Manufacturers who inspect and handle heavy parts need a six-axis industrial robot arm that can swing a loaded tool all round itself and also work close in. Its first duty is to carry a camera and a laser range sensor clear of its flange. Later users will fit grippers, and a tool hose of 70 mm along the arm.

The buyer runs the robots in two or three shifts and pays for repairs. Fitters must be able to change any motor in the cell without parting a joint, and taught programs must run again afterwards. The load must not drop when power fails. The three main axes need solid end stops that hold full drive torque and survive an overrun at teaching speed.

The maker builds 1,000 a year. It has machining, sheet-metal, welding, paint and assembly shops, and buys from foundries, forges, moulders, and gear, drive and electronics suppliers.

| Need | Target or limit |
|---|---|
| Payload | 60 kg, centred 150 mm ahead of the flange and 180 mm off its axis; 35 kg more on the arm |
| Reach, base axis to wrist centre | 2,033 mm |
| Folded, wrist centre to shoulder axis | 550 mm at most |
| Swing about the base | whole circle, no blind sector |
| Shoulder height above floor | 950 to 1,250 mm |
| Speed, main axes / wrist axes | at least 90 / 220°/s |
| Repeatability | ±0.1 mm |
| Fixed floor space, without cables | 1,100 × 1,100 mm |
| Installed mass | 1,100 kg at most |
| Surroundings | up to 55 °C, IP 64 |
| Existing cabinet | 600 V link, 15 kW; one motor cable, one data cable |
| Tool face | ISO 9409-1-100-6-M8 |
| Works cost without cabinet | €20,000 at most |

**Design reasoning**

**What the load asks of the joints**

1. The worst case is the arm stretched level. The payload then hangs about 2.0 m from the shoulder: 60 × 9.81 × 2.0 = 1,180 N m. With the arm's own weight and the extra 35 kg I estimate 3,450 N m at A2. At the wrist the load sits 320 mm out and 180 mm aside, so 367 mm from A5: 60 × 9.81 × 0.367 = 216 N m, or about 226 with the hand.

| Axis | Must hold, N m | Drive, rated / peak | Reducer rating | Brake × ratio |
|---|---|---|---|---|
| A1 | none when level | 3,400 / 8,500 | 4,900 | 6,790 |
| A2 | 3,450 | 4,150 / 10,400 | 4,900 | 8,290 |
| A3 | 1,130 | 2,180 / 5,400 | 3,136 | 4,280 |
| A4 | 226 | 380 / 950 | 412 | 1,040 |
| A5 | 226 | 380 / 830 | 412 | 1,040 |
| A6 | 106 | 245 / 612 | 245 | 819 |

At rated torque A2 needs no balancing spring, so I leave the spring out. A1 turns an estimated 980 kg m²; 8,500 / 980 = 8.7 rad/s² brings it to 128°/s in 0.26 s.

**Reaching far and folding close**

2. The shoulder stands 350 mm ahead of A1, the link arm is 850 mm long, and the wrist centre lies 820 mm along and 145 mm above the elbow. That gives 350 + 850 + √(820² + 145²) = 2,033 mm.

3. The elbow drive sits at the elbow. A parallel rod with the motor at the shoulder would take 61 kg off the elbow and save A2 61 × 9.81 × 0.85 = 509 N m. But going from stretched to 550 mm takes 142° of swing. The rod would end 19° from its dead centres, with three times its mid-stroke force. A2 can carry the 509 N m, so the rod loses.

4. The three wrist motors stand behind the elbow. Mounted at the wrist, their 22.5 kg would load A2 with 371 N m; behind the elbow they load it with 121 N m and help to balance A3. The price is three coaxial shafts through the forearm, of 35, 25 and 14 mm.

**Light where it moves, heavy where it stands**

5. Column, link arm, arm housing and wrist are aluminium A356. The arm housing is about 38 kg; in iron with the same walls it would be about 100 kg, which adds some 520 N m at A2. An iron link arm as well would use up the 700 N m reserve. The base frame does not move, so it is ductile iron.

6. The forearm tube is 186 mm outside and 156 mm inside, a section modulus of 319 cm³. A3's peak torque gives 5,400 / 319 = 17 MPa.

**Accuracy through the gears**

7. Every joint ends in a bought cycloidal reducer with its own output bearings. Backlash ahead of it is divided by the ratio. A6 has two mitre pairs, each shimmed to 0.2 mm or less at 25 mm radius: 2 × 0.2 / 25 / 63 × 180 = 0.05 mm at the load. The quill's splines, with 0.04 mm of play each, add (0.04 / 5.25 + 0.04 / 6.25) / 63 × 180 = 0.04 mm. Driving A6 by mitre gears alone would put that play straight into the tool.

8. In the wrist, mitre gears run in two sealed oil baths and toothed belts run dry under side covers. Eccentric rollers tension the belts. A short splined quill stays in the wrist, so its bath remains shut when the A6 motor and centre shaft are drawn out.

**A full circle that still has an end**

9. A fixed peg meeting a fixed stop would leave a blind sector as wide as the two together. Instead a steel cone under the column throws a swinging dog from one abutment to the other, so A1 passes half a turn each way. The dog meets 8,500 / 0.19 = 45 kN at peak torque. A2, A3 and A5 have polyurethane buffers.

**Cables, heat and wet**

10. Two sleeved bundles roll in a loop inside the base drum. One 48 mm conduit then runs through the link arm to the elbow. A resolver board on the base digitises all six signals, so one data cable is enough. Open sleeves and conduit would lead dust from drum and hood into the junction box and the arm. So butyl mastic fills the gaps between a bundle's leads where the box's grommet grips it, and a grommet under the conduit's fitting on the arm seals each of the eight leads there.

11. The main gear rooms, the A6 motor's face, the joint between neck and arm, the wrist's side covers and the box lids have O-rings or gaskets squeezed by a fifth. The A4 and A5 motors slide to tension their belts, which leaves under 3 mm of land between slot and screw holes, too little for a ring in its groove. Non-hardening sealing compound closes their faces, and flange sealant the one between neck and A4 reducer. Warm aluminium lets go of steel bearing rings, so screwed retainers clamp the shafts' main bearing and the far pivot bearing.

**Repairs without re-teaching**

12. The main motors drive their pinions through splines, and the pinions have their own bearings. A motor change therefore hardly disturbs the gear mesh. Each axis has a gauge cartridge whose pin finds a V-notch on the next link, which restores zero.

**Standing in the cell**

13. A welded riser, 806 mm across, with an adapter plate on top, lifts the base face to 293 mm. Its 25 mm floor plate takes twelve M20 anchors on a 920 mm circle. For an estimated emergency-stop moment of 22 kN m, the most loaded one pulls 22 / (6 × 0.46) = 8 kN. The sensors ride on a welded boom of 45 × 5 mm square tube. A post on the arm and a rod at the flange carry clamps for the 70 mm hose; strut channels carry clips for 22 mm lines.

**Making it within the cost**

- The large castings are sand cast: 1,000 a year of cored shapes this size do not justify steel dies. They need draft, even walls and ways for feed metal; only seats, joint faces and holes are machined.
- The wrist covers are gravity die cast. One shape serves both sides, so one die makes 2,000 a year.
- Drum and guard are laser cut and rolled; lids and retainers are laser cut and stay flat. Shafts, pulleys and flanges are turned.
- Bought: reducers, servo motors with brakes and resolvers, mitre gears, belts, bearings, seals and connectors. A1 and A2 share one motor and reducer size; the three wrist motors are alike.

**Order of assembly**

1. Weld and anchor the riser; bolt on adapter plate and base.
2. Fit the stop dog, A1 reducer, harness guard and boxes.
3. Lower the column, close the drum, fit the A1 motor.
4. Fit the A2 reducer and motor, link arm, then the arm with its A3 drive.
5. Insert the hollow shafts. Add the bench-built wrist, turning each shaft until its spline enters.
6. Fit the two belt motors on sealing compound, then the A6 motor with its shaft.
7. Fit the tool flange, then the cables, with the drum opened again for their loop, then hose holders and boom; fill with oil and zero the axes.

**Check against the brief**

- Payload: torques met by calculation, heat left out, as in the table; own weights are estimates. A1's bearings may carry 11,000 N m of tilt, against an estimated 9,100 at work; an emergency stop's estimated 22,000 is already their limit for such a stop, so a softer stop or a larger reducer has to be worked out before the test. The wrist reducers' bearings are to be confirmed by their maker.
- Reach: met, 2,033 mm. Folded: met, 464 mm at A3 = 158°.
- Swing: met, ±185°.
- Shoulder height: met, 1,108 mm.
- Speed: met, 102°/s at the slowest main axis and 245°/s at the slowest wrist axis.
- Repeatability: to be tested; reducer play and bending add to the 0.09 mm, and must first be summed over all six axes.
- Floor space: met, 1,000 mm across. Mass: met, an estimated 970 kg.
- 55 °C: to be tested, after working out what torque the motors, above all A2's, still give there. IP 64: missed at the base drum, which only keeps splashes off sleeved cables, and at the conduit hood, whose sides are open; elsewhere to be tested. Each lead is sealed singly where the bundles leave the junction box and where the conduit enters the arm, so that dust in drum and hood gets no further. The miss stays open: both must be closed and sealed, or the buyer must accept splash cover there. The hold of the leads' seals against dust, and of those at the wrist motors' faces and the neck, is to be tested.
- Cabinet: voltage and cables met. Motor ratings add up to 17.6 kW, so the controller must keep the total to 15 kW; to be tested.
- Tool face: met, six M8 on 100 mm, 63 mm pilot, 8 mm pin hole.
- Motor change: no joint is parted, but the need is missed at A2 and A3, as the brake leaves with the motor and the arm must be held first. Before release it has to be worked out, and shown in the manual, how a hoist or props hold link arm and arm, wherever they have stopped, against twice the estimated 3,450 and 1,130 N m while a motor is out; a sling from above goes slack when a part near upright tips over the top. A2 and A3 must also be drained, the belts of A4 and A5 are rehung through the A6 motor's opening, and their motors' faces get fresh sealing compound. The tool must come off before a wrist motor does. Taught programs afterwards: to be tested; how far the gauges' error grows at full reach has to be worked out.
- Tool hose: clamps for 70 mm are fitted, but the first duty is missed until the hose is there. Its length, and the loops that A4, A5 and A6 need between post and flange rod, have to be worked out; its run is to be tested.
- Power failure: met for a standing load by brakes on all axes, at A2 8,290 against 3,450 N m. How far a moving one sinks before they grip isn't shown and must be calculated.
- Two or three shifts: life not shown; reducers, belts and rolling cables must be reckoned from the buyer's duty cycle.
- Stops: to be tested, once the dog's stress at 45 kN is compared with its yield. A full-speed crash uses up the buffers or bends the dog, and may mark the castings at the stops' roots; spent parts must then be replaced and the castings checked. A4 and A6 have software limits only.
- Cost: not costed; parts and work must be priced against €20,000 before release. Shared drives, sand castings and the common cover serve it.

Other weak spots: the centre shaft whirls at an estimated 4,500 rpm and runs at 3,380, where the controller must cap it. The column's pads and the arm's bulkhead are hard to feed, so the first castings need X-raying. Pressing in the flange pin loads the A6 bearings, which their maker must approve. The camera lead hangs loose until a tool hose is fitted, so the first duty needs that hose too. The model still lacks the hoist or props for link arm and arm, the tool hose, and the conduit's Y piece for the A1 and A2 leads.

design.py (build123d, millimetres) builds the pieces and their assembly, and ends with product, the parts list, where each made piece names the folder of its shop programs. Its other words: bodies: what moves as one, the first standing still; joins: how the copies of a body hold; joints: a tree, each at 0 in the pose drawn; stops: copies that meet at the end of a range; couples: gears, screws, belts and cables; followers: pushed along until they touch; cables: drawn only; order: each copy with the way it comes from, and how far; show: about six seconds of the product at work; stands: false if it is held, hung or bolted down; mounted: what a wall, door or bench holds; slack: loose by nature, but captive; pushed: stays until it is moved on; yearly: how many are made in a year; spec: the ratings, loads, sizes and flows of such a product; drives: what moves each axis; tools: tool points with their payload; unit: two parts of one bought reducer or screw; tolerances: datums, sizes and fits that matter, by piece. Part 1 of 6:

FILE: design.py
"""Six-axis industrial robot, 60 kg payload and 2033 reach, on its riser and with its inspection boom."""

import math
from collections import namedtuple
from functools import cache

from build123d import *


SHOULDER_X, SHOULDER_Z = SHOULDER = (350, 815)
LINK_LENGTH, ELBOW_OFFSET, FOREARM, FLANGE_X = 850, 145, 820, 170
POSE = {"A1": 9, "A2": -134, "A3": 132.5, "A4": 0, "A5": 112, "A6": 0}
LIMITS = {"A1": (-185, 185), "A2": (-135, 35), "A3": (-120, 158), "A4": (-350, 350), "A5": (-119, 119), "A6": (-350, 350)}

# Shop sizes
DRAFT, STOCK, LEAD_IN, SLIP, PRESS, FACE_MILL = 1.5, 3, 0.8, 0.04, 0.05, 63  # with H7 on it, PRESS gives a hub an S7 bore
LEAST_DRAFT = 1.1
RING_PRESS = 0.035  # with H7 on it, an N7 seat for a bearing's outer ring
NIP = 0.1  # an aluminium seat lets go when it is warm, so the ring stands so far out of it, and a retainer clamps it
SHRINK_FIT = 0.025  # with H7 on it, an N7 bore for the small pulleys, which slide on at 250 C and so spare the bearings
MOTOR_FIT = 0.035  # with H7 on it, a P7 bore for the motors' pulleys, which go on hot as well
PIN_FITS = {6: (0.02, 0.02), 16: (0.05, 0.08)}  # of a flat-sided pin: tight at its shank, and free at its head
STOP_POSITION = 0.3  # so far the stop cone may stand off its place
CORD, CORD_GROOVE, CORD_WIDTH, FACE_CORD, FACE_GROOVE, FACE_WIDTH, GASKET_T, GASKET_GAP = 2, 1.6, 2.7, 3, 2.4, 4, 1, 0.8  # every seal is squeezed by a fifth
PITCH = {3: 0.5, 4: 0.7, 5: 0.8, 6: 1, 8: 1.25, 10: 1.5, 12: 1.75, 16: 2, 20: 2.5}
TAP_DRILL = {3: 2.5, 4: 3.3, 5: 4.2, 6: 5, 8: 6.8, 10: 8.5, 12: 10.2, 16: 14, 20: 17.5}
CLEAR = {3: 3.4, 4: 4.5, 5: 5.5, 6: 6.6, 8: 9, 10: 11, 12: 13.5, 16: 17.5, 20: 22}
HEAD = {3: 5.5, 4: 7, 5: 8.5, 6: 10, 8: 13, 10: 16, 12: 18, 16: 24, 20: 30}
WASHERS = {8: (16, 1.6), 10: (20, 2), 16: (30, 3)}  # hardened, and captive on the carriers' screws
KEYS = {14: (5, 5, 3), 15: (5, 5, 3), 19: (6, 6, 3.5), 25: (6, 4, 2.5), 32: (10, 8, 5), 35: (6, 4, 2.5)}  # DIN 6885: width, height, seat depth; the hollow shafts take its low form
KEY_LENGTHS = {14: 14, 15: 18, 25: 14, 35: 14}
SHIM = 0.5  # DIN 988, picked from 0.1 to 1 for a backlash of 0.1 to 0.2 in each mitre pair
OIL_THREAD, OIL_PITCH, OIL_FACE, OIL_WAY, OIL_RING = 16, 1.5, 26, 10, (16.2, 20, 1.5)  # plug DIN 908 M16x1.5 on a ring DIN 7603 A
Circlip = namedtuple("Circlip", "seat groove edge t")
SLEEVE_CLIP, PULLEY_CLIP = Circlip(32, 33.7, 28, 1.2), Circlip(42, 44.5, 36.5, 1.75)  # DIN 472
OUTER_CLIP, MIDDLE_CLIP = Circlip(35, 33, 41, 1.5), Circlip(25, 23.9, 30, 1.2)  # DIN 471
Retainer = namedtuple("Retainer", "bore d t circle screws size")
SHAFT_RETAINER, PIVOT_RETAINER = Retainer(56, 92, 3, 78, 4, 5), Retainer(74, 100, 2, 91, 6, 4)

# Cycloidal reducers, from the output face back
Reducer = namedtuple("Reducer", "d pilot front back length carrier circle screws size spigot bore")
MAIN_GEAR = Reducer(325, 284, 40, 70, 137, 245, 304, 24, 12, 0, 36)
ELBOW_GEAR = Reducer(325, 284, 40, 70, 125, 245, 304, 16, 12, 0, 36)
ROLL_GEAR = Reducer(156, 132, 22, 36, 60, 112, 144, 12, 6, 62, 46)
TILT_GEAR = Reducer(145, 124, 22, 38, 56, 96, 135, 16, 5, 55, 25)
HAND_GEAR = Reducer(133, 113, 22, 38, 56, 96, 123, 12, 5, 55, 25)
INPUT_BEARINGS = (2, 37)
PINION_BEARING, PINION_ROOM = (30, 55, 13), 40  # a 6006 in each main carrier centres the pinion, which meshes between it and the carrier's rear face
SPIGOT, PILOT_DEPTH, CARRIER_WALL = 3, 5, 30
HUB_RING, LINK_RING = 230, 80  # O-rings on the carriers' faces

# Servo motors with IEC 60072 flanges
Motor = namedtuple("Motor", "square length pilot circle size flange shaft reach")
MAIN_MOTOR = Motor(192, 285, 180, 215, 12, 14, 32, 58)
ELBOW_MOTOR = Motor(155, 250, 130, 165, 10, 12, 32, 58)
WRIST_MOTOR = Motor(116, 180, 95, 115, 8, 10, 19, 40)
SHAFT_THREADS = {32: (12, 28), 19: (6, 16)}  # DIN 332 DS
SHAFT_SHOULDER, PILOT_RECESS = 6, 25  # so much wider than the shaft's end; the shoulder lies in the flange's face

# Mastering: a dial gauge on a cartridge presses its pin on the next link, and finds the bottom of a V-notch there
MASTERING = {"A1": 0, "A2": -90, "A3": 90, "A4": 0, "A5": 0, "A6": 0}
GAUGE_PIN, GAUGE_WAY, GAUGE_GAP, NOTCH = 7, 8, 1, 1.5
A1_GAUGE, A5_GAUGE, A4_GAUGE_Z, A2_FLAT, A3_FLAT = (168, 150), (58, 188), 44, 194, 174  # radius and angle; height on the neck; radii of the holders' flats
HOLDER_W, HOLDER_H, HOLDER_TOE, HOLDER_R, HOLDER_WALL, HOLDER_FOOT, HOLDER_AXIS, HOLDER_Y = 46, 23, 50, 96, 12, 5, 14, -222

# Riser
FLOOR_PLATE, FLOOR_CORNER, FLOOR_T, ANCHOR_CIRCLE = 1000, 255, 25, 920
RISER_D, RISER_WALL, RISER_H, RISER_TOP_T, RISER_HOLE = 806, 10, 210, 20, 360
ADAPTER_D, ADAPTER_LOBE, ADAPTER_REACH, ADAPTER_T = 680, 260, 372, 38
RISER_Z = FLOOR_T + RISER_H + RISER_TOP_T
BASE_Z = RISER_Z + ADAPTER_T

# Base, from the base face
LOBES, BOLT_R, BOLT_SPAN, BOLT_SINK = (0, 120, 240), 320, 80, 6
FOOT_UNDER, FOOT_TOP, FOOT_REACH, FOOT_WAIST = 28, 58, 362, 312
A1_FACE = 480
A1_SEAT = A1_FACE - MAIN_GEAR.back
DRUM_D, DRUM_T, DRUM_Z, DRUM_TOP, DRUM_LAP, DRUM_SEAM = 544, 2, 68, 487, 20, 202  # the halves slide off over the foot bolts' heads
BAND_T, BAND_Z, BAND_H, BAND_LAP, BAND_SPAN = 6, 385, 66, 8, 178
GUARD_R, GUARD_T, GUARD_Z, GUARD_LAP, GUARD_ARC = 224, 2, 96, 24, (-148, 90)
LEDGE_R, LEDGE_T, LEDGE_Z, LEDGE_ARC = 230, 4, 423, (94, 190)
MOTOR_HARNESS, DATA_HARNESS = 32, 21
HARNESSES = {MOTOR_HARNESS: 24, DATA_HARNESS: 52.5}  # their heights in a cleat
FOOT_CLEAT, COLUMN_CLEAT, TROUGH_R = (237, 104), (247, 135), 243  # radii and angles
DOG_X, DOG_Z, DOG_T, DOG_BORE, DOG_SWING, DOG_HOLE = 173, 130, 25, 30, 9.5, 35
DOG_W, DOG_SHOULDER, DOG_NOSE, DOG_NOSE_W = 60, 275, 357, 24
DOG_BUFFER_T, DOG_BUFFER_LENGTH, DOG_BUFFER_MIDDLE, DOG_BUFFER_BACK, DOG_BUFFER_TAIL = 25, 150, 185, 3, 70
DOG_BUFFER_HOLES = [(-135, 0), (-95, 0)]  # in the back's bare tail, away from where the dog bends
CONE_R, CONE_D, CONE_TIP, CONE_COLLAR, CONE_H, CONE_SHANK, CONE_SHANK_H = 190, 56, 34, 8, 36, 46, 64
Enclosure = namedtuple("Enclosure", "w h depth wall floor")
JUNCTION_BOX, RESOLVER_BOX = Enclosure(236, 266, 130, 6, 8), Enclosure(130, 140, 46, 5, 6)
BOX_X, BOX_Z, LID_T = -243, 197, 3
BOX_SPACER = 8
BOARD_W, BOARD_H, BOARD_T, BOARD_Z = 100, 116, 1.6, 12

# Rotating column, from the base face
PLATE_D, PLATE_UNDER, PLATE_TOP = 604, 496, 508
CONE_BOSS_Z, CONE_BOSS_X, CONE_WASHER = PLATE_UNDER + CONE_SHANK_H + 1, (-221, -143), (17.5, 56, 5)
CHEEK_Y, CHEEK_WALL, BARREL_R = 158, 13, 198
MOTOR_FLANGE_D, MOTOR_FLANGE_Z, MOTOR_FLANGE_T, MOTOR_FLANGE_PILOT = 274, 535, 22, 236
CARRIER_Y = -242
CASE_Y = CARRIER_Y + MAIN_GEAR.back
A2_MOTOR_Y, A3_MOTOR_Y = 55, 30
BUFFER_D, BUFFER, BUFFER_R, BUFFER_Y, STOP_Y = 50, 32, 196, -208, -234
Lug = namedtuple("Lug", "x way angle buffers")  # so many buffers lie end to end between a lug and its stop block, 2 degrees past a limit
LUGS = Lug(0, 1, 30, 2), Lug(LINK_LENGTH, -1, 19.5, 1)
LUG_RADII, LUG_Y, LUG_LAND, LUG_FILLET, LUG_PAD = (172, 228), -181, 2, 5, 40
A2_STOPS, A3_STOPS, STOP_ARC = (167, 293), (-0.5, 38.5), 25
TRACK_RIM, TRACK_RIM_H, TRACK_BOSSES = 233, 30, (224, 250)
PAD_Z = 515
PORT_X, PORT_Y, PORT_W = -246, (-30, 45), 44
HOOD_X, HOOD_W, HOOD_Y, HOOD_SPAN, HOOD_H, HOOD_FOOT, HOOD_T = -258, 80, -10, 160, 92, 24, 2
CONDUIT, BRANCH, CLAMP_HEIGHT = 48, 32, 38
CLAMP_TILT, CLAMP_EYE, CLAMP_R = 35, (-18, 65), 76  # the link arm's clamps lead the conduit up out of its recesses

# Link arm, along x from the shoulder
LINK_BACK, LINK_PARTING, LINK_FACE, LINK_WALL, RECESS_D = -239, -262, -380, 15, 250
RECESS_Y = CARRIER_Y - CARRIER_WALL
LINK_ROWS = [(LINK_BACK, 165.4, 148.4, 3000), (LINK_PARTING, 166, 149, 3000), (LINK_FACE - 2, 136, 132, 2700)]  # y, shoulder, elbow and flank radius
LINK_CROWN = [(-180, -306), (130, LINK_FACE), (680, LINK_FACE), (1010, -292)]
CHANNEL_W, CHANNEL_H, CHANNEL_T, CHANNEL_HOLES = 38, 22, 2, (30, 80)
LINK_CHANNELS, LINK_CHANNEL_Z, COLUMN_CHANNEL = (205, 632), -58, (-40, -166, 560)

# Arm, from the elbow
ARM_REAR, ARM_FRONT, ARM_SIDE, ARM_WALL, TUBE_D, RING_D = -212, 450, 120, 11, 186, 356
A6_MOTOR_X = -239
BELT_CENTRES, BELT_ANGLE, TAKE_UP = 170, 159, 1.4  # the low motors slide along their belts, to tension them
LOW_MOTOR_Y, LOW_MOTOR_Z = BELT_CENTRES * math.sin(math.radians(BELT_ANGLE)), ELBOW_OFFSET + BELT_CENTRES * math.cos(math.radians(BELT_ANGLE))
A5_BELT_X, A4_BELT_X, SHAFT_BEARING_X = -185, -165, -121
MIDDLE_BEARING_X, BULKHEAD_T = -149, 22
ARM_SPARES = [(308, 168), (336, 86)]
SPARE_BOSS_D, SPARE_RIB_W, SPARE_RIB_LENGTH, SPARE_RIB_Y = 18, 14, 80, -80
GEAR_WALL_Y = -99
ARM_GLAND, ARM_GLAND_Y, BELT_WINDOW, POST_X, POST_Z, POST_BOSS_Y = (251, 82), 122, (-166, 122), 188, 240, 76
GLAND_SQUARE, GLAND_T, GLAND_TURN, GROMMET_RIM = 76, 6, 18, 2.5
COMB_X, COMB_Z, COMB_H, COMB_PITCH, ARM_LEADS = (120, -150), 138, 20, 15, (10, 7)  # a power lead and a resolver lead to each motor
NECK_D, NECK_LENGTH, NECK_PILOT, NECK_CIRCLE = 188, 54, 150, 173

# Wrist, from the wrist centre
WRIST_REAR, FORK_OUTER, FORK_GAP, CROTCH_X = -301, 96, 74, -132
A4_FACE, A5_FACE, A6_FACE = WRIST_REAR - ROLL_GEAR.back, -84, 135
A5_APEX, A6_APEX = -220, -200
COVER_R, COVER_H, COVER_WALL, COVER_PLUG_X, CAP_HOLE = 66, 28, 4, -57, 38
HAND_D, HAND_HUB_D, HAND_SIDE = 140, 148, 64
HAND_WAY = 60  # cored, for the A6 input to pass with its mitre gear
A5_STOP, A5_STOP_ARM, WRIST_BUFFER_D, WRIST_BUFFER = 120, 76, 40, 20
MITRE_MODULE, MITRE_TEETH, MITRE_FACE, MITRE_FRONT, MITRE_BACK, MITRE_HUB, MITRE_END = 2, 25, 10, 19, 34, 30, 52
SLEEVE_D, SLEEVE_FLANGE, SLEEVE_FLANGE_T, SLEEVE_END, SLEEVE_LIP, SLEEVE_RING = 55, 84, 6, 42, 94, 80
BELT_PITCH, BELT_W, BELT_BACK, TRACK, RIM_T = 5, 15, 1.7, 16.5, 1.5  # HTD 5M
GROOVE_R, GROOVE_DEPTH, GROOVE_FLARE, GROOVE_TIP = 1.6, 2.2, 6, 0.5  # HTD 5M, ISO 13050
ARM_TEETH, WRIST_TEETH, WRIST_BELT_Y = 40, 32, 115
ROLLER_D, ROLLER_W, ROLLER_HUB, ROLLER_SEAT, ECCENTRIC = 42, 18, 26, 13, 4  # the eccentric takes up 2.4 of belt either way
WRIST_BELTS = {"A5": (-A5_APEX, 17.7), "A6": (-A6_APEX, 18.7)}  # centres, and the angle at which the roller draws the belt in
FLANGE_D, FLANGE_BORE, FLANGE_CIRCLE, FLANGE_SKIRT = 125, 63, 100, 11  # ISO 9409-1-100-6-M8

# Boom, along the flange's axis from the wrist centre
BOOM_PLATE_D, BOOM_PLATE_T, BOOM_TUBE, BOOM_WALL = 128, 12, 45, 5
KNEE_X, KNEE_ANGLE, JIB_LENGTH, GUSSET_T = 372, 58, 348, 3
BRACKET_X, BRACKET_LEG, BRACKET_REACH, BRACKET_W, BRACKET_T = 362, 56, 108, 40, 5
COLLAR_X, ROD_D, ROD_START, ROD_LENGTH, POST_D, POST_LENGTH, STUD = 150, 25, 80, 225, 20, 122, 16
POST_FOOT = (64, 50, 34)


def polar(r, angle, centre=(0, 0)):
    return (centre[0] + r * math.cos(math.radians(angle)), centre[1] + r * math.sin(math.radians(angle)))


def circle(d, count, start=0, centre=(0, 0)):
    return [polar(d / 2, start + 360 * k / count, centre) for k in range(count)]


def corners(w, h, centre=(0, 0)):
    return [(centre[0] + i * w / 2, centre[1] + j * h / 2) for i, j in ((1, 1), (-1, 1), (-1, -1), (1, -1))]


def groups(r, count, step, start=0, centre=(0, 0)):
    """Three groups of holes, between the crankshafts of a main reducer."""
    return [polar(r, start + lobe + step * (k - (count - 1) / 2), centre) for lobe in LOBES for k in range(count)]


def outer_holes(start=0, centre=(0, 0)):
    return groups(106, 6, 14, start, centre)


def inner_holes(start=0, centre=(0, 0)):
    return groups(81, 2, 22, start, centre)


def case_holes(gear, centre=(0, 0)):
    return circle(gear.circle, gear.screws, 180 / gear.screws, centre)


def motor_holes(motor, centre=(0, 0)):
    return circle(motor.circle, 4, 45, centre)


def retainer_holes(retainer, centre=(0, 0)):
    return circle(retainer.circle, retainer.screws, 180 / retainer.screws, centre)


# Work planes, named by the way they face; on the upright ones the second coordinate is z
def top(z):
    return Plane((0, 0, z), (1, 0, 0), (0, 0, 1))


def under(z):
    return Plane((0, 0, z), (1, 0, 0), (0, 0, -1))


def near(y):
    return Plane((0, y, 0), (1, 0, 0), (0, -1, 0))


def far(y):
    return Plane((0, y, 0), (-1, 0, 0), (0, 1, 0))


def front(x):
    return Plane((x, 0, 0), (0, 1, 0), (1, 0, 0))


def rear(x):
    return Plane((x, 0, 0), (0, -1, 0), (-1, 0, 0))


def moved(plane, point, lift=0):
    return Plane(plane.from_local_coords((*point, lift)), plane.x_dir, plane.z_dir)


def radial(plane, r, angle, centre=(0, 0), turn=0):
    """A plane at radius r round the normal of another, facing outward, or turned from there."""
    way = plane.x_dir.rotate(Axis((0, 0, 0), plane.z_dir), angle + turn)
    return Plane(plane.from_local_coords(polar(r, angle, centre)), plane.z_dir, way)


# Machined features. kind: face (round), slab (rectangular), bore, seat (H7, with a lead-in),
# back (a face behind a bore), groove (a ring), slot, notch (a V), drill, ream or tap.
# depth lies under the plane; above is the metal over it, cored the width of the hole that is there before, and pitch that of a fine thread.
Cut = namedtuple("Cut", "kind plane at d depth above cored pitch", defaults=(0, 0, 0, 0, 0))
CENTRE, ELBOW, A4_AXIS = [(0, 0)], (LINK_LENGTH, 0), (0, ELBOW_OFFSET)
SHOULDER_FAR = (-SHOULDER_X, SHOULDER_Z)
PATHS = ("slab", "slot", "notch")  # these run from one point to another


def case_seat(gear, plane, centre, face_d, depth, above=STOCK):
    """Face, pilot bore and screw circle for a reducer's case."""
    return {"reducer face": Cut("face", plane, [centre], face_d, 0, above, gear.pilot - 12),
            "reducer seat": Cut("seat", plane, [centre], gear.pilot, depth, 0, gear.pilot - 14),
            "case screws": Cut("tap", plane, case_holes(gear, centre), gear.size, 2 * gear.size + 4)}


def ring_recess(plane, centre, pilot):
    """For an O-ring round a pilot, under the flange."""
    return Cut("bore", plane, [centre], pilot + 2 * CORD_WIDTH, CORD_GROOVE, 0, pilot - 12)


def ring_groove(plane, centres, bore):
    """For an O-ring in a face."""
    return Cut("groove", plane, centres, bore + FACE_CORD + FACE_WIDTH, FACE_GROOVE, 0, bore + FACE_CORD - FACE_WIDTH)


def buffer_seats(centre, angles):
    """Milled flats and stud holes at both ends of a stop sector."""
    cuts = {}
    for k, (angle, way) in enumerate(zip(angles, (-90, 90)), 1):
        path = [polar(10, angle + way, polar(r, angle, centre)) for r in (160, 246)]
        cuts[f"buffer flat {k}"] = Cut("slot", near(CASE_Y - 6), path, 20, 0, CASE_Y - 6 - STOP_Y)
        cuts[f"buffer stud {k}"] = Cut("tap", radial(near(BUFFER_Y), BUFFER_R, angle, centre, way), CENTRE, 8, 17)
    return cuts


def oil_port(k, plane, rise, wall):
    """A flat for the sealing ring, so far under a cast skin, and the plug's thread; in a thick wall a smaller way leads on."""
    through, cuts = wall < 20, {f"oil face {k}": Cut("face", plane, CENTRE, OIL_FACE, 0, rise)} if rise else {}
    cuts[f"oil plug {k}"] = Cut("tap", plane, CENTRE, OIL_THREAD, wall + 4 if through else 14, pitch=OIL_PITCH)
    return cuts if through else cuts | {f"oil way {k}": Cut("drill", plane, CENTRE, OIL_WAY, wall)}


def gauge_hole(axis, plane, point, wall):
    return {f"{axis} gauge": Cut("tap", plane, [point], 10, 13), f"{axis} pin way": Cut("drill", plane, [point], GAUGE_WAY, wall)}


HOLDER_SCREWS = [polar(HAND_GEAR.circle / 2, 90 + side * 180 / HAND_GEAR.screws) for side in (1, -1)]
HOLDER_CUTS = {
    "step": Cut("slab", top(HOLDER_FOOT), [(-HOLDER_W / 2, HOLDER_R - HOLDER_WALL - FACE_MILL), (HOLDER_W / 2, HOLDER_R - HOLDER_WALL)], 0, 0, HOLDER_H - HOLDER_FOOT),
    "screw holes": Cut("drill", top(HOLDER_FOOT), HOLDER_SCREWS, CLEAR[5], HOLDER_FOOT + 1),
    "gauge": Cut("tap", far(HOLDER_R), [(0, HOLDER_AXIS)], 10, HOLDER_WALL + 3),
}


def holder_plane(flat, angle, centre=(0, 0)):
    """A gauge holder stands on a flat of a joint's barrel, and aims at the end of the link arm's lug."""
    plane = radial(near(HOLDER_Y), flat, angle, centre)
    return Plane(plane.origin, plane.y_dir, plane.z_dir)


def barrel_flat(r, angle, centre, run, end, start=CASE_Y - STOCK):
    """Milled from the reducer's side with the flank of the cutter."""
    return Cut("slot", near(end), [polar(run, angle + way, polar(r + 10, angle, centre)) for way in (90, -90)], 20, 0, end - start)


def barrel_port(k, r, angle, centre, y, wall, **more):
    return {f"oil flat {k}": barrel_flat(r, angle, centre, 26, y + OIL_FACE / 2, **more), **oil_port(k, radial(near(y), r, angle, centre), 0, wall)}


def holder_seat(flat, angle, centre=(0, 0)):
    return {"holder flat": barrel_flat(flat, angle, centre, 50, HOLDER_Y + HOLDER_R + 1),
            "holder screws": Cut("tap", holder_plane(flat, angle, centre), HOLDER_SCREWS, 5, 13)}


A2_HOLDER, A3_HOLDER = (A2_FLAT, -MASTERING["A2"], SHOULDER), (A3_FLAT, 180 + MASTERING["A3"])
FOOT_BOLTS = [polar(side * BOLT_SPAN / 2, lobe + 90, polar(BOLT_R, lobe)) for lobe in LOBES for side in (-1, 1)]
FOOT_PINS = [polar(BOLT_R, lobe) for lobe in LOBES[1:]]
ANCHORS = circle(ANCHOR_CIRCLE, 12, 2)
ADAPTER_SCREWS = circle(480, 6, 60)
RISER_TOP_CUTS = {"adapter screws": Cut("tap", top(RISER_TOP_T), ADAPTER_SCREWS, 20, RISER_TOP_T + 6)}
ADAPTER_CUTS = {
    "counterbores": Cut("bore", top(ADAPTER_T), ADAPTER_SCREWS, 33, 21),
    "screw holes": Cut("drill", top(ADAPTER_T - 21), ADAPTER_SCREWS, CLEAR[20], ADAPTER_T - 20),
    "foot bolts": Cut("tap", top(ADAPTER_T), FOOT_BOLTS, 20, ADAPTER_T + 6),
    "pins": Cut("ream", top(ADAPTER_T), FOOT_PINS, 16, ADAPTER_T + 1),
}

DRUM_FOOT_SCREWS = [(angle, DRUM_Z + DRUM_LAP / 2) for angle in (14, 30, 80, 140, 220, 320)]
BAND_SCREWS = [(DRUM_SEAM + angle, z) for angle, z in ((4, 402), (4, 440), (76, 440), (148, 440), (-4, 402), (-4, 440))]
DRUM_HOLES = DRUM_FOOT_SCREWS + [(angle + turn, z) for turn in (0, 180) for angle, z in BAND_SCREWS]
BOX_SCREWS, BOX_POSTS = corners(180, 190), moved(rear(BOX_X + BOX_SPACER), (0, BOX_Z))
GUARD_SCREWS, BASE_EARTH = [(angle, GUARD_Z + GUARD_LAP / 2) for angle in (-142, -86, -32, 32, 84)], moved(rear(-176), (0, 135))
BASE_CUTS = {
    "feet": Cut("face", under(0), [polar(BOLT_R - 10, lobe) for lobe in LOBES], 170, 0, STOCK),
    "datum flat": Cut("slot", under(0), [(FOOT_REACH + 8, side * 60) for side in (1, -1)], 20, FOOT_TOP + 1),
    "bolt holes": Cut("drill", under(0), FOOT_BOLTS, CLEAR[20], FOOT_TOP + 1),
    "pins": Cut("ream", under(0), FOOT_PINS, 16, FOOT_TOP + 2),
    "bolt faces": Cut("bore", top(FOOT_TOP), FOOT_BOLTS, 44, BOLT_SINK),
    **case_seat(MAIN_GEAR, top(A1_SEAT), (0, 0), 380, 30),
    "A1 notch": Cut("notch", top(A1_SEAT), [polar(A1_GAUGE[0] + run, A1_GAUGE[1]) for run in (-4, 5)], 0, NOTCH),
    "upper box faces": Cut("face", BOX_POSTS, BOX_SCREWS[:2], 32, 0, 3),
    "lower box faces": Cut("face", BOX_POSTS, BOX_SCREWS[2:], 32, 0, 6.5),
    "earth face": Cut("face", BASE_EARTH, CENTRE, 46, 0, 4),
    "earth screw": Cut("tap", BASE_EARTH, CENTRE, 8, 20),
    "box spacers": Cut("tap", BOX_POSTS, BOX_SCREWS, 16, 28),
    "cleat stud": Cut("tap", top(FOOT_TOP), [polar(*FOOT_CLEAT)], 8, 17),
    "dog pivot": Cut("ream", front(DOG_X), [(0, DOG_Z)], DOG_BORE, DOG_HOLE),
    **oil_port(1, radial(top(343), 169, 105), 5, 38), **oil_port(2, radial(top(366), 169, 125), 5, 38),
    **{f"guard screw {k}": Cut("tap", radial(top(z), GUARD_R, angle), CENTRE, 6, 16) for k, (angle, z) in enumerate(GUARD_SCREWS, 1)},
    **{f"drum screw {k}": Cut("tap", radial(top(z), DRUM_D / 2 - DRUM_T, angle), CENTRE, 6, 18) for k, (angle, z) in enumerate(DRUM_FOOT_SCREWS, 1)},
}


def lid_holes(box, inset=7.5):
    """At the corners, and on the larger box between them as well."""
    x, y = box.w / 2 - inset, box.h / 2 - inset
    return corners(2 * x, 2 * y) + [(0, y), (-x, 0), (0, -y), (x, 0)] * (box is JUNCTION_BOX)


def box_cuts(box):
    span = corners(box.w + 20, box.h + 20)[2::-2]
    return {"back": Cut("slab", under(0), span, 0, 0, 2), "rim": Cut("slab", top(box.depth), span, 0, 0, 2),
            "lid screws": Cut("tap", top(box.depth), lid_holes(box), 5, 12)}


RESOLVER_PAD = Plane((JUNCTION_BOX.w / 2 + 3, 0, 84), (0, 0, -1), (1, 0, 0))
RESOLVER_SCREWS, BOARD_HOLES, DATA_PORT = corners(44, 70), corners(BOARD_W - 10, BOARD_H - 22), (0, 0)
CABLE_PORT, CABLE_PORT_D, DATA_PORT_D, BOX_EARTH = (0, 30), 130, 46, (-30, -80)
PORT_CABLES, PORT_SLANT = {MOTOR_HARNESS: (-12, -16), DATA_HARNESS: (-12, 22)}, 25
BOX_SIDE, SIDE_SCREWS, SIDE_STUD = RESOLVER_PAD.offset(-6.5), [(53, 114), (71, 114), (71, 48)], (69, 85)
JUNCTION_CUTS = {
    **box_cuts(JUNCTION_BOX),
    "cable port": Cut("bore", under(0), [(CABLE_PORT[0], -CABLE_PORT[1])], CABLE_PORT_D, JUNCTION_BOX.floor + 1),
    "screw holes": Cut("drill", under(0), [*BOX_SCREWS, (BOX_EARTH[0], -BOX_EARTH[1])], CLEAR[8], JUNCTION_BOX.floor + 1),
    "pad": Cut("slab", RESOLVER_PAD, [(-52, -58), (56, 58)], 0, 0, 6),
    "data port": Cut("bore", RESOLVER_PAD, [DATA_PORT], DATA_PORT_D, 20),
    "pad screws": Cut("tap", RESOLVER_PAD, RESOLVER_SCREWS, 5, 18),
    "side faces": Cut("face", BOX_SIDE, [*SIDE_SCREWS, SIDE_STUD], 16, 0, 2),
    "side screws": Cut("tap", BOX_SIDE, SIDE_SCREWS, 5, 9),
    "side stud": Cut("tap", BOX_SIDE, [SIDE_STUD], 8, 9),
}
RESOLVER_CUTS = {
    **box_cuts(RESOLVER_BOX),
    "data port": Cut("bore", under(0), [DATA_PORT], DATA_PORT_D, RESOLVER_BOX.floor + 1),
    "screw holes": Cut("drill", under(0), RESOLVER_SCREWS, CLEAR[5], RESOLVER_BOX.floor + 1),
    "board bosses": Cut("face", top(BOARD_Z), BOARD_HOLES, 12, 0, 2),
    "board screws": Cut("tap", top(BOARD_Z), BOARD_HOLES, 3, 7.5),
}
POWER_SOCKET, POWER_WINDOW, DATA_SOCKET, DATA_HOLE = (-50, 50), (36, 112), (70, -80), 25  # Han 24 B and M25 cut-outs
SOCKET_SCREWS, EARTH_STUD, DATA_CABLES = corners(32, 130), (-50, -80), {DATA_HARNESS: (0, 8.5), 6: (0, -7)}

MOTOR_FLANGE_SCREWS = circle(258, 4, 12) + circle(258, 4, -12)
HOOD_SCREWS, HOOD_TOP_SCREWS = corners(26, HOOD_SPAN + HOOD_FOOT + 2, (14, 0)), corners(44, 70)
PLATE_CLAMP, PLATE_GAUGE, BRANCH_PORT, STOP_CONE = (19, -272), polar(*A1_GAUGE), (116, 668), (-CONE_R, 0)
FORK_SCREWS, TRACK_PAD, TRACK_PAD_Y = [(72, 582), (72, 646)], polar(194, 219, SHOULDER), -184
PLATE_CLEAT = polar(COLUMN_CLEAT[0], -COLUMN_CLEAT[1])
TRACK_HOLES = [polar(TRACK_RIM, angle, SHOULDER) for angle in TRACK_BOSSES]
COLUMN_CUTS = {
    "hub face": Cut("face", under(A1_FACE - PILOT_DEPTH), CENTRE, 310, 0, 8),
    "carrier seat": Cut("seat", under(A1_FACE - PILOT_DEPTH), CENTRE, MAIN_GEAR.carrier, PILOT_DEPTH, 0, 60),
    "outer screw holes": Cut("drill", under(A1_FACE), outer_holes(), CLEAR[10], CARRIER_WALL + 4),
    "inner screw holes": Cut("drill", under(A1_FACE), inner_holes(), CLEAR[16], CARRIER_WALL + 4),
    "harness port": Cut("slot", top(PAD_Z + 1), [(PORT_X, y) for y in PORT_Y], PORT_W, 27),
    "cleat face": Cut("face", under(PLATE_UNDER), [PLATE_CLEAT], 46, 0, 6),
    "cleat stud": Cut("tap", under(PLATE_UNDER), [PLATE_CLEAT], 8, 20),
    "stop cone's pocket": Cut("face", under(PLATE_UNDER), [STOP_CONE], CONE_D + 0.2, 0, 9),
    "stop cone's hole": Cut("ream", under(PLATE_UNDER), [STOP_CONE], CONE_SHANK, CONE_SHANK_H + 3),
    "stop screw face": Cut("face", top(CONE_BOSS_Z), [STOP_CONE], CONE_WASHER[1] + 10, 0, STOCK),
    "hub O-ring": ring_groove(under(A1_FACE), CENTRE, HUB_RING),
    "flange O-ring": ring_recess(top(MOTOR_FLANGE_Z), (0, 0), MOTOR_FLANGE_PILOT),
    "motor flange face": Cut("face", top(MOTOR_FLANGE_Z), CENTRE, MOTOR_FLANGE_D + 4, 0, STOCK, 220),
    "motor flange seat": Cut("seat", top(MOTOR_FLANGE_Z), CENTRE, MOTOR_FLANGE_PILOT, MOTOR_FLANGE_Z - A1_FACE - CARRIER_WALL, 0, 60),
    "motor flange screws": Cut("tap", top(MOTOR_FLANGE_Z), MOTOR_FLANGE_SCREWS, 8, 16),
    "hood screws": Cut("tap", moved(top(PAD_Z), (HOOD_X, HOOD_Y)), HOOD_SCREWS, 6, 12),
    "spot faces": Cut("face", top(PAD_Z), [PLATE_CLAMP, PLATE_GAUGE], 28, 0, 4),
    "clamp stud": Cut("tap", top(PAD_Z), [PLATE_CLAMP], 8, 24),
    **case_seat(MAIN_GEAR, near(CASE_Y), SHOULDER, 336, 30),
    **buffer_seats(SHOULDER, A2_STOPS),
    "branch port": Cut("bore", near(-CHEEK_Y), [BRANCH_PORT], 36, CHEEK_WALL + 8),
    "channel screws": Cut("tap", near(COLUMN_CHANNEL[1]), [(COLUMN_CHANNEL[0], COLUMN_CHANNEL[2] + s) for s in CHANNEL_HOLES], 8, 26),
    "fork screws": Cut("tap", near(COLUMN_CHANNEL[1]), FORK_SCREWS, 12, 27),
    "track pad screw": Cut("tap", near(TRACK_PAD_Y), [TRACK_PAD], 12, 23),
    "track holes": Cut("tap", near(CASE_Y - TRACK_RIM_H - 1), TRACK_HOLES, 6, 12),
    **holder_seat(*A2_HOLDER),
    "motor face": Cut("face", far(A2_MOTOR_Y), [SHOULDER_FAR], 262, 0, STOCK, 168),
    "motor seat": Cut("seat", far(A2_MOTOR_Y), [SHOULDER_FAR], MAIN_MOTOR.pilot, 8, 0, 168),
    "motor O-ring": ring_recess(far(A2_MOTOR_Y), SHOULDER_FAR, MAIN_MOTOR.pilot),
    "motor screws": Cut("tap", far(A2_MOTOR_Y), motor_holes(MAIN_MOTOR, SHOULDER_FAR), 12, 24),
    **gauge_hole("A1", top(PAD_Z), PLATE_GAUGE, 26),
}
MOTOR_FLANGE_CUTS = {
    "screw holes": Cut("drill", top(MOTOR_FLANGE_T), MOTOR_FLANGE_SCREWS, CLEAR[8], MOTOR_FLANGE_T + 1),
    "motor screws": Cut("tap", top(MOTOR_FLANGE_T), motor_holes(MAIN_MOTOR), 12, 19),  # blind, as the oil room lies under them
    **oil_port(1, moved(top(MOTOR_FLANGE_T), (0, 110)), 0, MOTOR_FLANGE_T + PILOT_DEPTH),
}

LINK_ENDS = [(0, 0), ELBOW]
LINK_SPARES = [(x, z) for x in (308, 408, 508) for z in (82, -82)] + [(160, -64)]
LINK_OUTER, LINK_INNER = outer_holes(180) + outer_holes(0, ELBOW), inner_holes(180) + inner_holes(0, ELBOW)
LINK_CLAMPS, LINK_EARTH = [(CLAMP_R, 0), (LINK_LENGTH - CLAMP_R, 0)], polar(82, 84, ELBOW)
LINK_CUTS = {
    "hub faces": Cut("face", far(CARRIER_Y + PILOT_DEPTH), [(-x, z) for x, z in LINK_ENDS], 290, 0, STOCK, 220),
    "carrier seats": Cut("seat", far(CARRIER_Y + PILOT_DEPTH), [(-x, z) for x, z in LINK_ENDS], MAIN_GEAR.carrier, PILOT_DEPTH),
    "outer screw holes": Cut("drill", far(CARRIER_Y), [(-x, z) for x, z in LINK_OUTER], CLEAR[10], CARRIER_WALL + 4),
    "inner screw holes": Cut("drill", far(CARRIER_Y), [(-x, z) for x, z in LINK_INNER], CLEAR[16], CARRIER_WALL + 4),
    "screw faces": Cut("face", near(RECESS_Y), LINK_ENDS, 234, 0, STOCK, 110),
    **{f"A{k} gauge land": Cut("slot", far(LUG_Y), [(-x - way * r, 0) for r in LUG_RADII], 20, LUG_LAND) for k, (x, way, *_) in enumerate(LUGS, 2)},
    **{f"A{k} notch": Cut("notch", far(LUG_Y - LUG_LAND), [(-x - way * r, 0) for r in LUG_RADII], 0, NOTCH) for k, (x, way, *_) in enumerate(LUGS, 2)},
    "O-rings": ring_groove(far(CARRIER_Y), [(-x, z) for x, z in LINK_ENDS], LINK_RING),
    "clamp studs": Cut("tap", near(RECESS_Y), LINK_CLAMPS, 8, 17),
    "earth screw": Cut("tap", near(RECESS_Y), [LINK_EARTH], 8, 18),
    "channel screws": Cut("tap", near(LINK_FACE), [(x, LINK_CHANNEL_Z + s) for x in LINK_CHANNELS for s in CHANNEL_HOLES], 8, 20),
    "spare faces": Cut("bore", near(LINK_FACE), LINK_SPARES, 18, 1),
    "spare holes": Cut("tap", near(LINK_FACE + 1), LINK_SPARES, 8, 9),
}

LOW_MOTORS = [(side * LOW_MOTOR_Y, LOW_MOTOR_Z) for side in (1, -1)]
LOW_SLOTS = [[polar(BELT_CENTRES + shift, 90 - side * BELT_ANGLE, A4_AXIS) for shift in (-TAKE_UP, TAKE_UP)] for side in (1, -1)]
NECK_PIN_TURN = 30
NECK_PIN, GLAND_SCREWS = [polar(NECK_CIRCLE / 2, NECK_PIN_TURN)], circle(84, 4, 45 + GLAND_TURN)
NECK_SCREWS = [polar(NECK_CIRCLE / 2, side + step) for side in (90, 270) for step in (-20, -10, 0, 10, 20)]
POST_SCREWS = [(-22, 0), (22, 0)]
ARM_CUTS = {
    **case_seat(ELBOW_GEAR, near(CASE_Y), (0, 0), 336, 30),
    **buffer_seats((0, 0), A3_STOPS),
    **holder_seat(*A3_HOLDER),
    "conduit port": Cut("bore", near(-ARM_GLAND_Y), [ARM_GLAND], 56, 30),
    "conduit port's rim": Cut("bore", near(-ARM_GLAND_Y), [ARM_GLAND], 65, GROMMET_RIM),  # sinks the lead grommet under the fitting
    "fitting screws": Cut("tap", moved(near(-ARM_GLAND_Y), ARM_GLAND), GLAND_SCREWS, 5, 12),
    "belt window": Cut("bore", near(-ARM_SIDE), [BELT_WINDOW], 48, ARM_WALL + 4),
    "spare holes": Cut("tap", near(-104), ARM_SPARES, 8, 18, 4),  # blind, in bosses
    "elbow motor face": Cut("face", far(A3_MOTOR_Y), CENTRE, 208, 0, STOCK, 118),
    "elbow motor seat": Cut("seat", far(A3_MOTOR_Y), CENTRE, ELBOW_MOTOR.pilot, 8, 0, 118),
    "elbow motor O-ring": ring_recess(far(A3_MOTOR_Y), (0, 0), ELBOW_MOTOR.pilot),
    "elbow motor screws": Cut("tap", far(A3_MOTOR_Y), motor_holes(ELBOW_MOTOR), 10, 21),
    "lead port": Cut("bore", far(ARM_GLAND_Y), [(-ARM_GLAND[0], ARM_GLAND[1])], 56, 30),
    "comb studs": Cut("tap", far(ARM_SIDE), [(-x, COMB_Z) for x in COMB_X], 8, 17),
    "low motor face": Cut("slab", rear(ARM_REAR), [(-125, -95), (125, 60)], 0, 0, 13),
    **{f"low motor slot {k}": Cut("slot", rear(ARM_REAR), ends, WRIST_MOTOR.pilot + 0.2, 16) for k, ends in enumerate(LOW_SLOTS, 1)},
    "low motor screws": Cut("tap", rear(ARM_REAR), [p for c in LOW_MOTORS for p in motor_holes(WRIST_MOTOR, c)], 6, 23),  # M6 in the flanges' holes of 9 leave the take-up
    "top motor face": Cut("face", rear(A6_MOTOR_X), [A4_AXIS], 200, 0, 6, 82),
    "top motor seat": Cut("seat", rear(A6_MOTOR_X), [A4_AXIS], WRIST_MOTOR.pilot, 24, 0, 82),
    "top motor O-ring": ring_recess(rear(A6_MOTOR_X), A4_AXIS, WRIST_MOTOR.pilot),
    "top motor screws": Cut("tap", rear(A6_MOTOR_X), motor_holes(WRIST_MOTOR, A4_AXIS), 8, 18),
    "retainer face": Cut("bore", rear(SHAFT_BEARING_X + NIP), [A4_AXIS], SHAFT_RETAINER.d + 1, 0, STOCK, 52),
    "bearing seat": Cut("seat", rear(SHAFT_BEARING_X + NIP), [A4_AXIS], 62 - RING_PRESS, 14 - NIP, 0, 52),
    "retainer screws": Cut("tap", rear(SHAFT_BEARING_X + NIP), retainer_holes(SHAFT_RETAINER, A4_AXIS), SHAFT_RETAINER.size, 15),
    "neck face": Cut("face", front(ARM_FRONT), [A4_AXIS], 200, 0, 5, 136),
    "neck seat": Cut("seat", front(ARM_FRONT), [A4_AXIS], NECK_PILOT, 7, 0, 136),
    "neck O-ring": ring_recess(front(ARM_FRONT), A4_AXIS, NECK_PILOT),
    "neck screws": Cut("tap", moved(front(ARM_FRONT), A4_AXIS), NECK_SCREWS, 6, 16),
    "neck pin": Cut("ream", moved(front(ARM_FRONT), A4_AXIS), NECK_PIN, 6, 13),
    "post pad": Cut("slab", top(POST_Z), [(POST_X - 45, -36), (POST_X + 45, 36)], 0, 0, 12),
    "post screws": Cut("tap", moved(top(POST_Z), (POST_X, 0)), POST_SCREWS, 8, 25),
}

ROLL_HOLES, SLEEVE_HOLES, HAND_CIRCLE, HAND_TURN = circle(90, 8, 22.5), circle(70, 4), 84, 15
TILT_HOLES = [polar(39, angle) for angle in range(10, 360, 30) if angle not in (160, 220)]  # the belt runs where two are left out
NECK_FLOOR = FOREARM + A4_FACE - ARM_FRONT
NECK_WALL = 18
NECK_CUTS = {
    "counterbores": Cut("bore", top(NECK_LENGTH), NECK_SCREWS, 11, 7),
    "screw holes": Cut("drill", top(NECK_LENGTH - 7), NECK_SCREWS, CLEAR[6], NECK_LENGTH - 6),
    "carrier screw holes": Cut("drill", top(NECK_FLOOR), ROLL_HOLES, CLEAR[10], NECK_WALL + 1),  # the face round them gets flange sealant
    "pin": Cut("ream", under(0), [polar(NECK_CIRCLE / 2, -NECK_PIN_TURN)], 6, 8.5),  # blind, so that the pin is shut in
    "A4 gauge": Cut("tap", radial(top(A4_GAUGE_Z), NECK_D / 2, 0), CENTRE, 10, 18),
}
COVER_POCKETS = {  # each screw, and the way its pocket opens
    **{(x, side * 56): side * 90 for x in (-230, -160, -90, -20) for side in (1, -1)}, (-288, 30): 180, (-288, -30): 180, **{polar(57, angle): angle for angle in (57, 0, -57)}}
COVER_SCREWS = list(COVER_POCKETS)
SLEEVE_Y = FORK_OUTER - SLEEVE_FLANGE_T


def tip_d(teeth):
    return round(teeth * BELT_PITCH / math.pi - 1.14, 1)


def roller_height(axis):
    """Each roller stands half way between its pulleys, on the back of the belt's upper run."""
    centres, angle = WRIST_BELTS[axis]
    return ((tip_d(WRIST_TEETH) + ROLLER_D) / 2 + BELT_BACK) / math.cos(math.radians(angle)) - centres / 2 * math.tan(math.radians(angle))


def stop_point(along, side):
    """On the face of a wrist buffer's seat, so far along the tilted hand."""
    return polar(HAND_D / 2 + WRIST_BUFFER, side * (A5_STOP + 90), polar(along, side * A5_STOP))


def fork_side(name, axis, side, way, sleeves):
    """Cover face, sleeve seats and screws on one side of the wrist."""
    axes = [(way * x, 0) for x in sleeves]
    return {f"{name} cover face": Cut("slab", side(FORK_OUTER), sorted([(way * -310, way * -75), (way * 75, way * 75)]), 0, 0, STOCK),
            f"{name} sleeve recesses": Cut("bore", side(FORK_OUTER), axes, SLEEVE_FLANGE + 1, SLEEVE_FLANGE_T),
            **{f"{name} sleeve seat {k}": Cut("seat", side(SLEEVE_Y), [point], SLEEVE_D, 20) for k, point in enumerate(axes, 1)},
            f"{name} sleeve screws": Cut("tap", side(SLEEVE_Y), [(x + u, v) for x, _ in axes for u, v in SLEEVE_HOLES], 5, 12),  # blind, as the oil room lies under them
            f"{name} tension screw": Cut("tap", side(FORK_OUTER), [(way * (sleeves[0] / 2 + ECCENTRIC), roller_height(axis))], 8, 15),
            f"{name} cover screws": Cut("tap", side(FORK_OUTER), [(way * x, z) for x, z in COVER_SCREWS], 5, 14)}


ROLL_DEPTH, WRIST_PORT = ROLL_GEAR.length - ROLL_GEAR.back + 1, ((A5_APEX + A6_APEX) / 2, 0)
WRIST_CUTS = {
    **fork_side("near", "A5", lambda y: near(-y), 1, [A5_APEX]),
    "carrier seat": Cut("seat", near(-FORK_OUTER), CENTRE, HAND_GEAR.spigot, 24),
    "carrier screw holes": Cut("drill", near(-FORK_OUTER), TILT_HOLES, CLEAR[8], 24),
    "carrier face": Cut("back", near(A5_FACE), CENTRE, HAND_GEAR.carrier + 1, 1, 0, TILT_GEAR.spigot),
    **fork_side("far", "A6", far, -1, [A6_APEX, 0]),
    **case_seat(ROLL_GEAR, rear(WRIST_REAR), (0, 0), 230, ROLL_DEPTH, 6),
    "reducer seat": Cut("seat", rear(WRIST_REAR), CENTRE, ROLL_GEAR.pilot, ROLL_DEPTH, 0, 52),
    "rear bearing seat": Cut("seat", rear(WRIST_REAR + ROLL_DEPTH), CENTRE, 62 - RING_PRESS, A5_APEX - MITRE_BACK - SHIM - WRIST_REAR - ROLL_DEPTH, 0, 52),
    "front bearing seat": Cut("seat", rear(A6_APEX + MITRE_BACK), CENTRE, 47 - RING_PRESS, 9 + SHIM, 0, 38),
    "carrier's way, upper half": Cut("slot", top(0), [(x, A5_FACE + 10.5) for x in (-58, 85)], 20, 1, 76),
    "carrier's way, lower half": Cut("slot", under(0), [(x, -A5_FACE - 10.5) for x in (-58, 85)], 20, 1, 76),
    **{f"buffer stud {k}": Cut("tap", radial(near(0), 0, side * (A5_STOP - 90), stop_point(A5_STOP_ARM, side)), CENTRE, 8, 17) for k, side in enumerate((1, -1), 1)},
    **oil_port(1, moved(top(71), WRIST_PORT), 6, 13), **oil_port(2, moved(under(-71), WRIST_PORT), 6, 13),
    **gauge_hole("A5", far(FORK_OUTER), polar(A5_GAUGE[0], 180 - A5_GAUGE[1]), FORK_OUTER - FORK_GAP + 1),
}
PIVOT_SEAL, CROSS_SEAL, HUB_SEAL, QUILL_SEAL = (SLEEVE_D, 72, 7), (20, 32, 7), (MITRE_HUB, 47, 6), (14, 22, 4)  # DIN 3760
HAND_A5_SEAT, HAND_A6_SEAT = A5_FACE + HAND_GEAR.back, A6_FACE - HAND_GEAR.back
HAND_DEPTH = HAND_GEAR.length - HAND_GEAR.back + 1

HAND_CUTS = {
    **{f"A5 {name}": cut for name, cut in case_seat(TILT_GEAR, near(HAND_A5_SEAT), (0, 0), HAND_HUB_D, HAND_DEPTH, 25).items()},
    "A5 case screws": Cut("tap", near(HAND_A5_SEAT), case_holes(TILT_GEAR, (0, 0)), TILT_GEAR.size, 11),  # blind, as the oil room lies under two of them
    "side face": Cut("face", far(HAND_SIDE), CENTRE, HAND_D + 1, 0, 7, 62),
    "bearing seat": Cut("seat", far(HAND_SIDE), CENTRE, 80 - RING_PRESS, 13 - NIP, 0, 62),
    "retainer screws": Cut("tap", far(HAND_SIDE), retainer_holes(PIVOT_RETAINER), PIVOT_RETAINER.size, 10),
    "seal seat": Cut("seat", far(HAND_SIDE - 13 + NIP), CENTRE, PIVOT_SEAL[1], PIVOT_SEAL[2] + 1 + NIP, 0, 62),
    "A5 notch": Cut("notch", far(HAND_SIDE), [polar(A5_GAUGE[0] + run, 180 - A5_GAUGE[1]) for run in (-6, 12)], 0, NOTCH),
    **{f"A6 {name}": cut for name, cut in case_seat(HAND_GEAR, front(HAND_A6_SEAT), (0, 0), HAND_D + 10, HAND_DEPTH, 5).items()},
    "A6 reducer seat": Cut("seat", front(HAND_A6_SEAT), CENTRE, HAND_GEAR.pilot, HAND_DEPTH, 0, HAND_WAY),
    **oil_port(1, top(69), 6, 17), **oil_port(2, under(-69), 6, 17),
}
FLANGE_T = FLANGE_X - A6_FACE
FLANGE_SCREWS, TOOL_SCREWS, TOOL_PIN = circle(HAND_CIRCLE, 6, HAND_TURN), circle(FLANGE_CIRCLE, 6, 30), [(FLANGE_CIRCLE / 2, 0)]
FLANGE_PIN_TURN = HAND_TURN + 150
FLANGE_CUTS = {
    "counterbores": Cut("bore", top(FLANGE_T), FLANGE_SCREWS, 14, 13),
    "screw holes": Cut("drill", top(FLANGE_T - 13), FLANGE_SCREWS, CLEAR[8], FLANGE_T - 12),
    "tool screws": Cut("tap", top(FLANGE_T), TOOL_SCREWS, 8, 16),
    "pin": Cut("ream", top(FLANGE_T), TOOL_PIN, 8, 10),
    "carrier pin": Cut("ream", top(FLANGE_T), [polar(HAND_CIRCLE / 2, FLANGE_PIN_TURN)], 6, FLANGE_T + 1),
    "A6 notch": Cut("notch", front(FLANGE_D / 2), [(0, z) for z in (-FLANGE_SKIRT - 2, -4)], 0, NOTCH),
}
COVER_SEAT = 16
COVER_CUTS = {
    "joint face": Cut("slab", under(0), [(-305, -70), (70, 70)], 0, 0, 2),
    "gate off": Cut("slot", under(0), [(A5_APEX / 2 + run, -COVER_R - 9.6) for run in (-30, 30)], 20, 4),
    **{f"screw pocket {k}": Cut("slot", top(COVER_SEAT), [polar(16, angle, screw), screw], 12, 0, COVER_H - COVER_SEAT) for k, (screw, angle) in enumerate(COVER_POCKETS.items(), 1)},
    "screw holes": Cut("drill", top(COVER_SEAT), COVER_SCREWS, CLEAR[5], COVER_SEAT + 1),
    "belt window": Cut("bore", top(COVER_H), [(COVER_PLUG_X, 0)], CAP_HOLE, COVER_WALL + 1),
}
SLEEVE_CUTS = {"screw holes": Cut("drill", top(FORK_OUTER), SLEEVE_HOLES, CLEAR[5], SLEEVE_FLANGE_T + 1)}
POST_FOOT_CUTS = {
    "counterbores": Cut("bore", top(POST_FOOT[2]), POST_SCREWS, 14, 16),
    "screw holes": Cut("drill", top(POST_FOOT[2] - 16), POST_SCREWS, CLEAR[8], POST_FOOT[2] - 15),
    "post": Cut("tap", top(POST_FOOT[2]), CENTRE, 12, 20),
}
CONE_CUTS = {"screw": Cut("tap", under(-CONE_SHANK_H), CENTRE, 16, 30)}
DOG_FLANKS = [Plane((side * DOG_W / 2, DOG_BUFFER_MIDDLE, DOG_T / 2), (0, 1, 0), (side, 0, 0)) for side in (1, -1)]
DOG_CUTS = {"pivot": Cut("ream", top(DOG_T), CENTRE, DOG_BORE, DOG_T + 1),
            **{f"buffer screws {k}": Cut("tap", plane, DOG_BUFFER_HOLES, 6, 9) for k, plane in enumerate(DOG_FLANKS, 1)}}
BOOM_PLATE_CUTS = {"screw holes": Cut("drill", top(BOOM_PLATE_T), TOOL_SCREWS, CLEAR[8], BOOM_PLATE_T + 1), "pin": Cut("ream", top(BOOM_PLATE_T), TOOL_PIN, 8, BOOM_PLATE_T + 1)}
BRACKET_SCREWS, SENSOR_SCREWS, JIB_SCREWS = (24, 44), (68, 96), (146, 168)
STEM_CUTS = {"bracket screws": Cut("tap", under(-BOOM_TUBE / 2), [(BRACKET_X - s - KNEE_X, 0) for s in BRACKET_SCREWS], 5, BOOM_WALL + 3)}
JIB_CUTS = {"sensor screws": Cut("tap", far(BOOM_TUBE / 2), [(-s, 0) for s in JIB_SCREWS], 5, BOOM_WALL + 3)}

# Drive shafts: diameter, bore, rear end from the elbow, length, the middles of their keys, the spline that plugs into the wrist, and the circlip before their bearing
Spline = namedtuple("Spline", "module teeth length relief")  # involute, 20 degrees
Shaft = namedtuple("Shaft", "d bore start length keys spline clip clip_x", defaults=(None, None, 0))
OUTER_SHAFT = Shaft(35, 27, -138, 644, (9,), Spline(1, 33, 23, 12), OUTER_CLIP, SHAFT_BEARING_X + 14)
MIDDLE_SHAFT = Shaft(25, 16, -167, 729, (9,), Spline(0.5, 41, 18, 12), MIDDLE_CLIP, MIDDLE_BEARING_X + 9)
INNER_SHAFT = Shaft(14, 0, -198, 746, (10,))  # between coupling and quill it whirls at 4500 rpm, and runs at 3380
CROSS_SHAFT = Shaft(15, 0, MITRE_FRONT + 0.5, WRIST_BELT_Y - MITRE_FRONT - 1, (14, 84.5))
STUB_SHAFT = Shaft(15, CLEAR[5], 65, 49.5, (11, 39))
# The quill stays in the wrist and keeps its oil bath shut; the inner shaft's socket plugs on its tail, outside the seal
QUILL_X, QUILL_BODY, QUILL_TRACK, QUILL_TAIL, QUILL_HEAD = -287, 18, 31, Spline(0.5, 21, 16, 10), Spline(0.5, 25, 18.5, 12)
MOTOR_SPLINE, SOCKET_DEPTH, SOCKET_LEAD = Spline(1, 30, 40, 0), 17, 1.5
SPLINE_PLAY, NEEDLE_D, NEEDLE_W, NEEDLE_PRESS, LONG_HUB = 0.04, 22, 13, 0.02, 56.5
# Pulleys: teeth, bore and its interference, hub diameter and length, diameter and depth of a recess in the open side, and a nose that bears on an inner ring
Pulley = namedtuple("Pulley", "teeth bore fit hub_d hub recess nose", defaults=((0, 0), 0))
NOSE, END_WASHER, END_WASHER_X = 3, (6.6, 28, 3), ARM_REAR + WRIST_MOTOR.reach + 1
MOTOR_PULLEY, SHORT_PULLEY = (Pulley(ARM_TEETH, WRIST_MOTOR.shaft, MOTOR_FIT, 40, x - RIM_T - ARM_REAR, (END_WASHER[1] + 2, x + TRACK - END_WASHER_X)) for x in (A4_BELT_X, A5_BELT_X))
OUTER_PULLEY = Pulley(ARM_TEETH, OUTER_SHAFT.d, PRESS, 52, SHAFT_BEARING_X - A4_BELT_X - TRACK - RIM_T, (42 + SLIP, MIDDLE_SHAFT.clip_x - A4_BELT_X), 43)
MIDDLE_PULLEY = Pulley(ARM_TEETH, MIDDLE_SHAFT.d, PRESS, 40, MIDDLE_BEARING_X - A5_BELT_X - TRACK - RIM_T, (35, 18), 32)
WRIST_PULLEY = Pulley(WRIST_TEETH, CROSS_SHAFT.d, SHRINK_FIT, 24, 3)


# Features that the pieces share

def outline(points, radius=0):
    """A polygon with round corners."""
    turning = sum(a[0] * b[1] - b[0] * a[1] for a, b in zip(points, [*points[1:], points[0]]))
    with BuildSketch() as sketch:
        Polygon(*(points if turning > 0 else points[::-1]), align=None)
        if radius:
            fillet(sketch.vertices(), radius)
    return sketch.sketch


def discs(d, points=CENTRE):
    with BuildSketch() as sketch:
        with Locations(*points):
            Circle(d / 2)
    return sketch.sketch


def sector(inside, outside, start, end, centre=(0, 0)):
    with BuildSketch() as sketch:
        with BuildLine():
            arcs = [CenterArc(centre, outside, start, end - start), CenterArc(centre, inside, end, start - end)]
            for arc, other in (arcs, arcs[::-1]):
                Line(arc @ 1, other @ 0)
        make_face()
    return sketch.sketch


def raised(sketch, plane, height, taper=0, mode=Mode.ADD):
    return extrude(plane * sketch, height, dir=plane.z_dir, taper=taper, mode=mode)


def turned(profile, plane=Plane.XY, radius=0, mode=Mode.ADD):
    """Revolves (radius, height) points about the plane's normal; radius rounds the corners off the axis."""
    with BuildSketch(Plane(plane.origin, plane.x_dir, -plane.y_dir)) as sketch:
        Polygon(*profile, align=None)
        if radius:
            fillet([v for v in sketch.vertices() if v.X > 0.01], radius)
    return revolve(sketch.sketch, Axis(plane.origin, plane.z_dir), mode=mode)


def ring(inside, outside, start, end, plane=Plane.XY, mode=Mode.ADD):
    return turned([(inside / 2, start), (outside / 2, start), (outside / 2, end), (inside / 2, end)], plane, mode=mode)


def drafted_end(plane, half, angle=DRAFT):
    """Lets an end face fall away to both sides of the parting at y = 0."""
    fall = half * math.tan(math.radians(angle))
    across = Plane(plane.origin, (0, 1, 0), Vector(0, 1, 0).cross(plane.z_dir))
    raised(outline([(0, 0), (half, -fall), (half, 20), (-half, 20), (-half, -fall)]), across.offset(-half), 2 * half, mode=Mode.SUBTRACT)


def flat_ended(cut):
    """Large pin holes are drilled with a flat-ended drill."""
    return cut.kind == "ream" and cut.d >= 20


def drilled(cut):
    """Diameter and full depth of the drill under a hole."""
    if flat_ended(cut):
        return cut.d - 0.3 * (cut.kind == "ream"), cut.depth
    if cut.pitch:
        return cut.d - cut.pitch, cut.depth + 2 * cut.pitch
    return {"tap": (TAP_DRILL.get(cut.d), cut.depth + 2 * PITCH.get(cut.d, 0)), "ream": (cut.d - 0.3, cut.depth + 1)}.get(cut.kind, (cut.d, cut.depth))
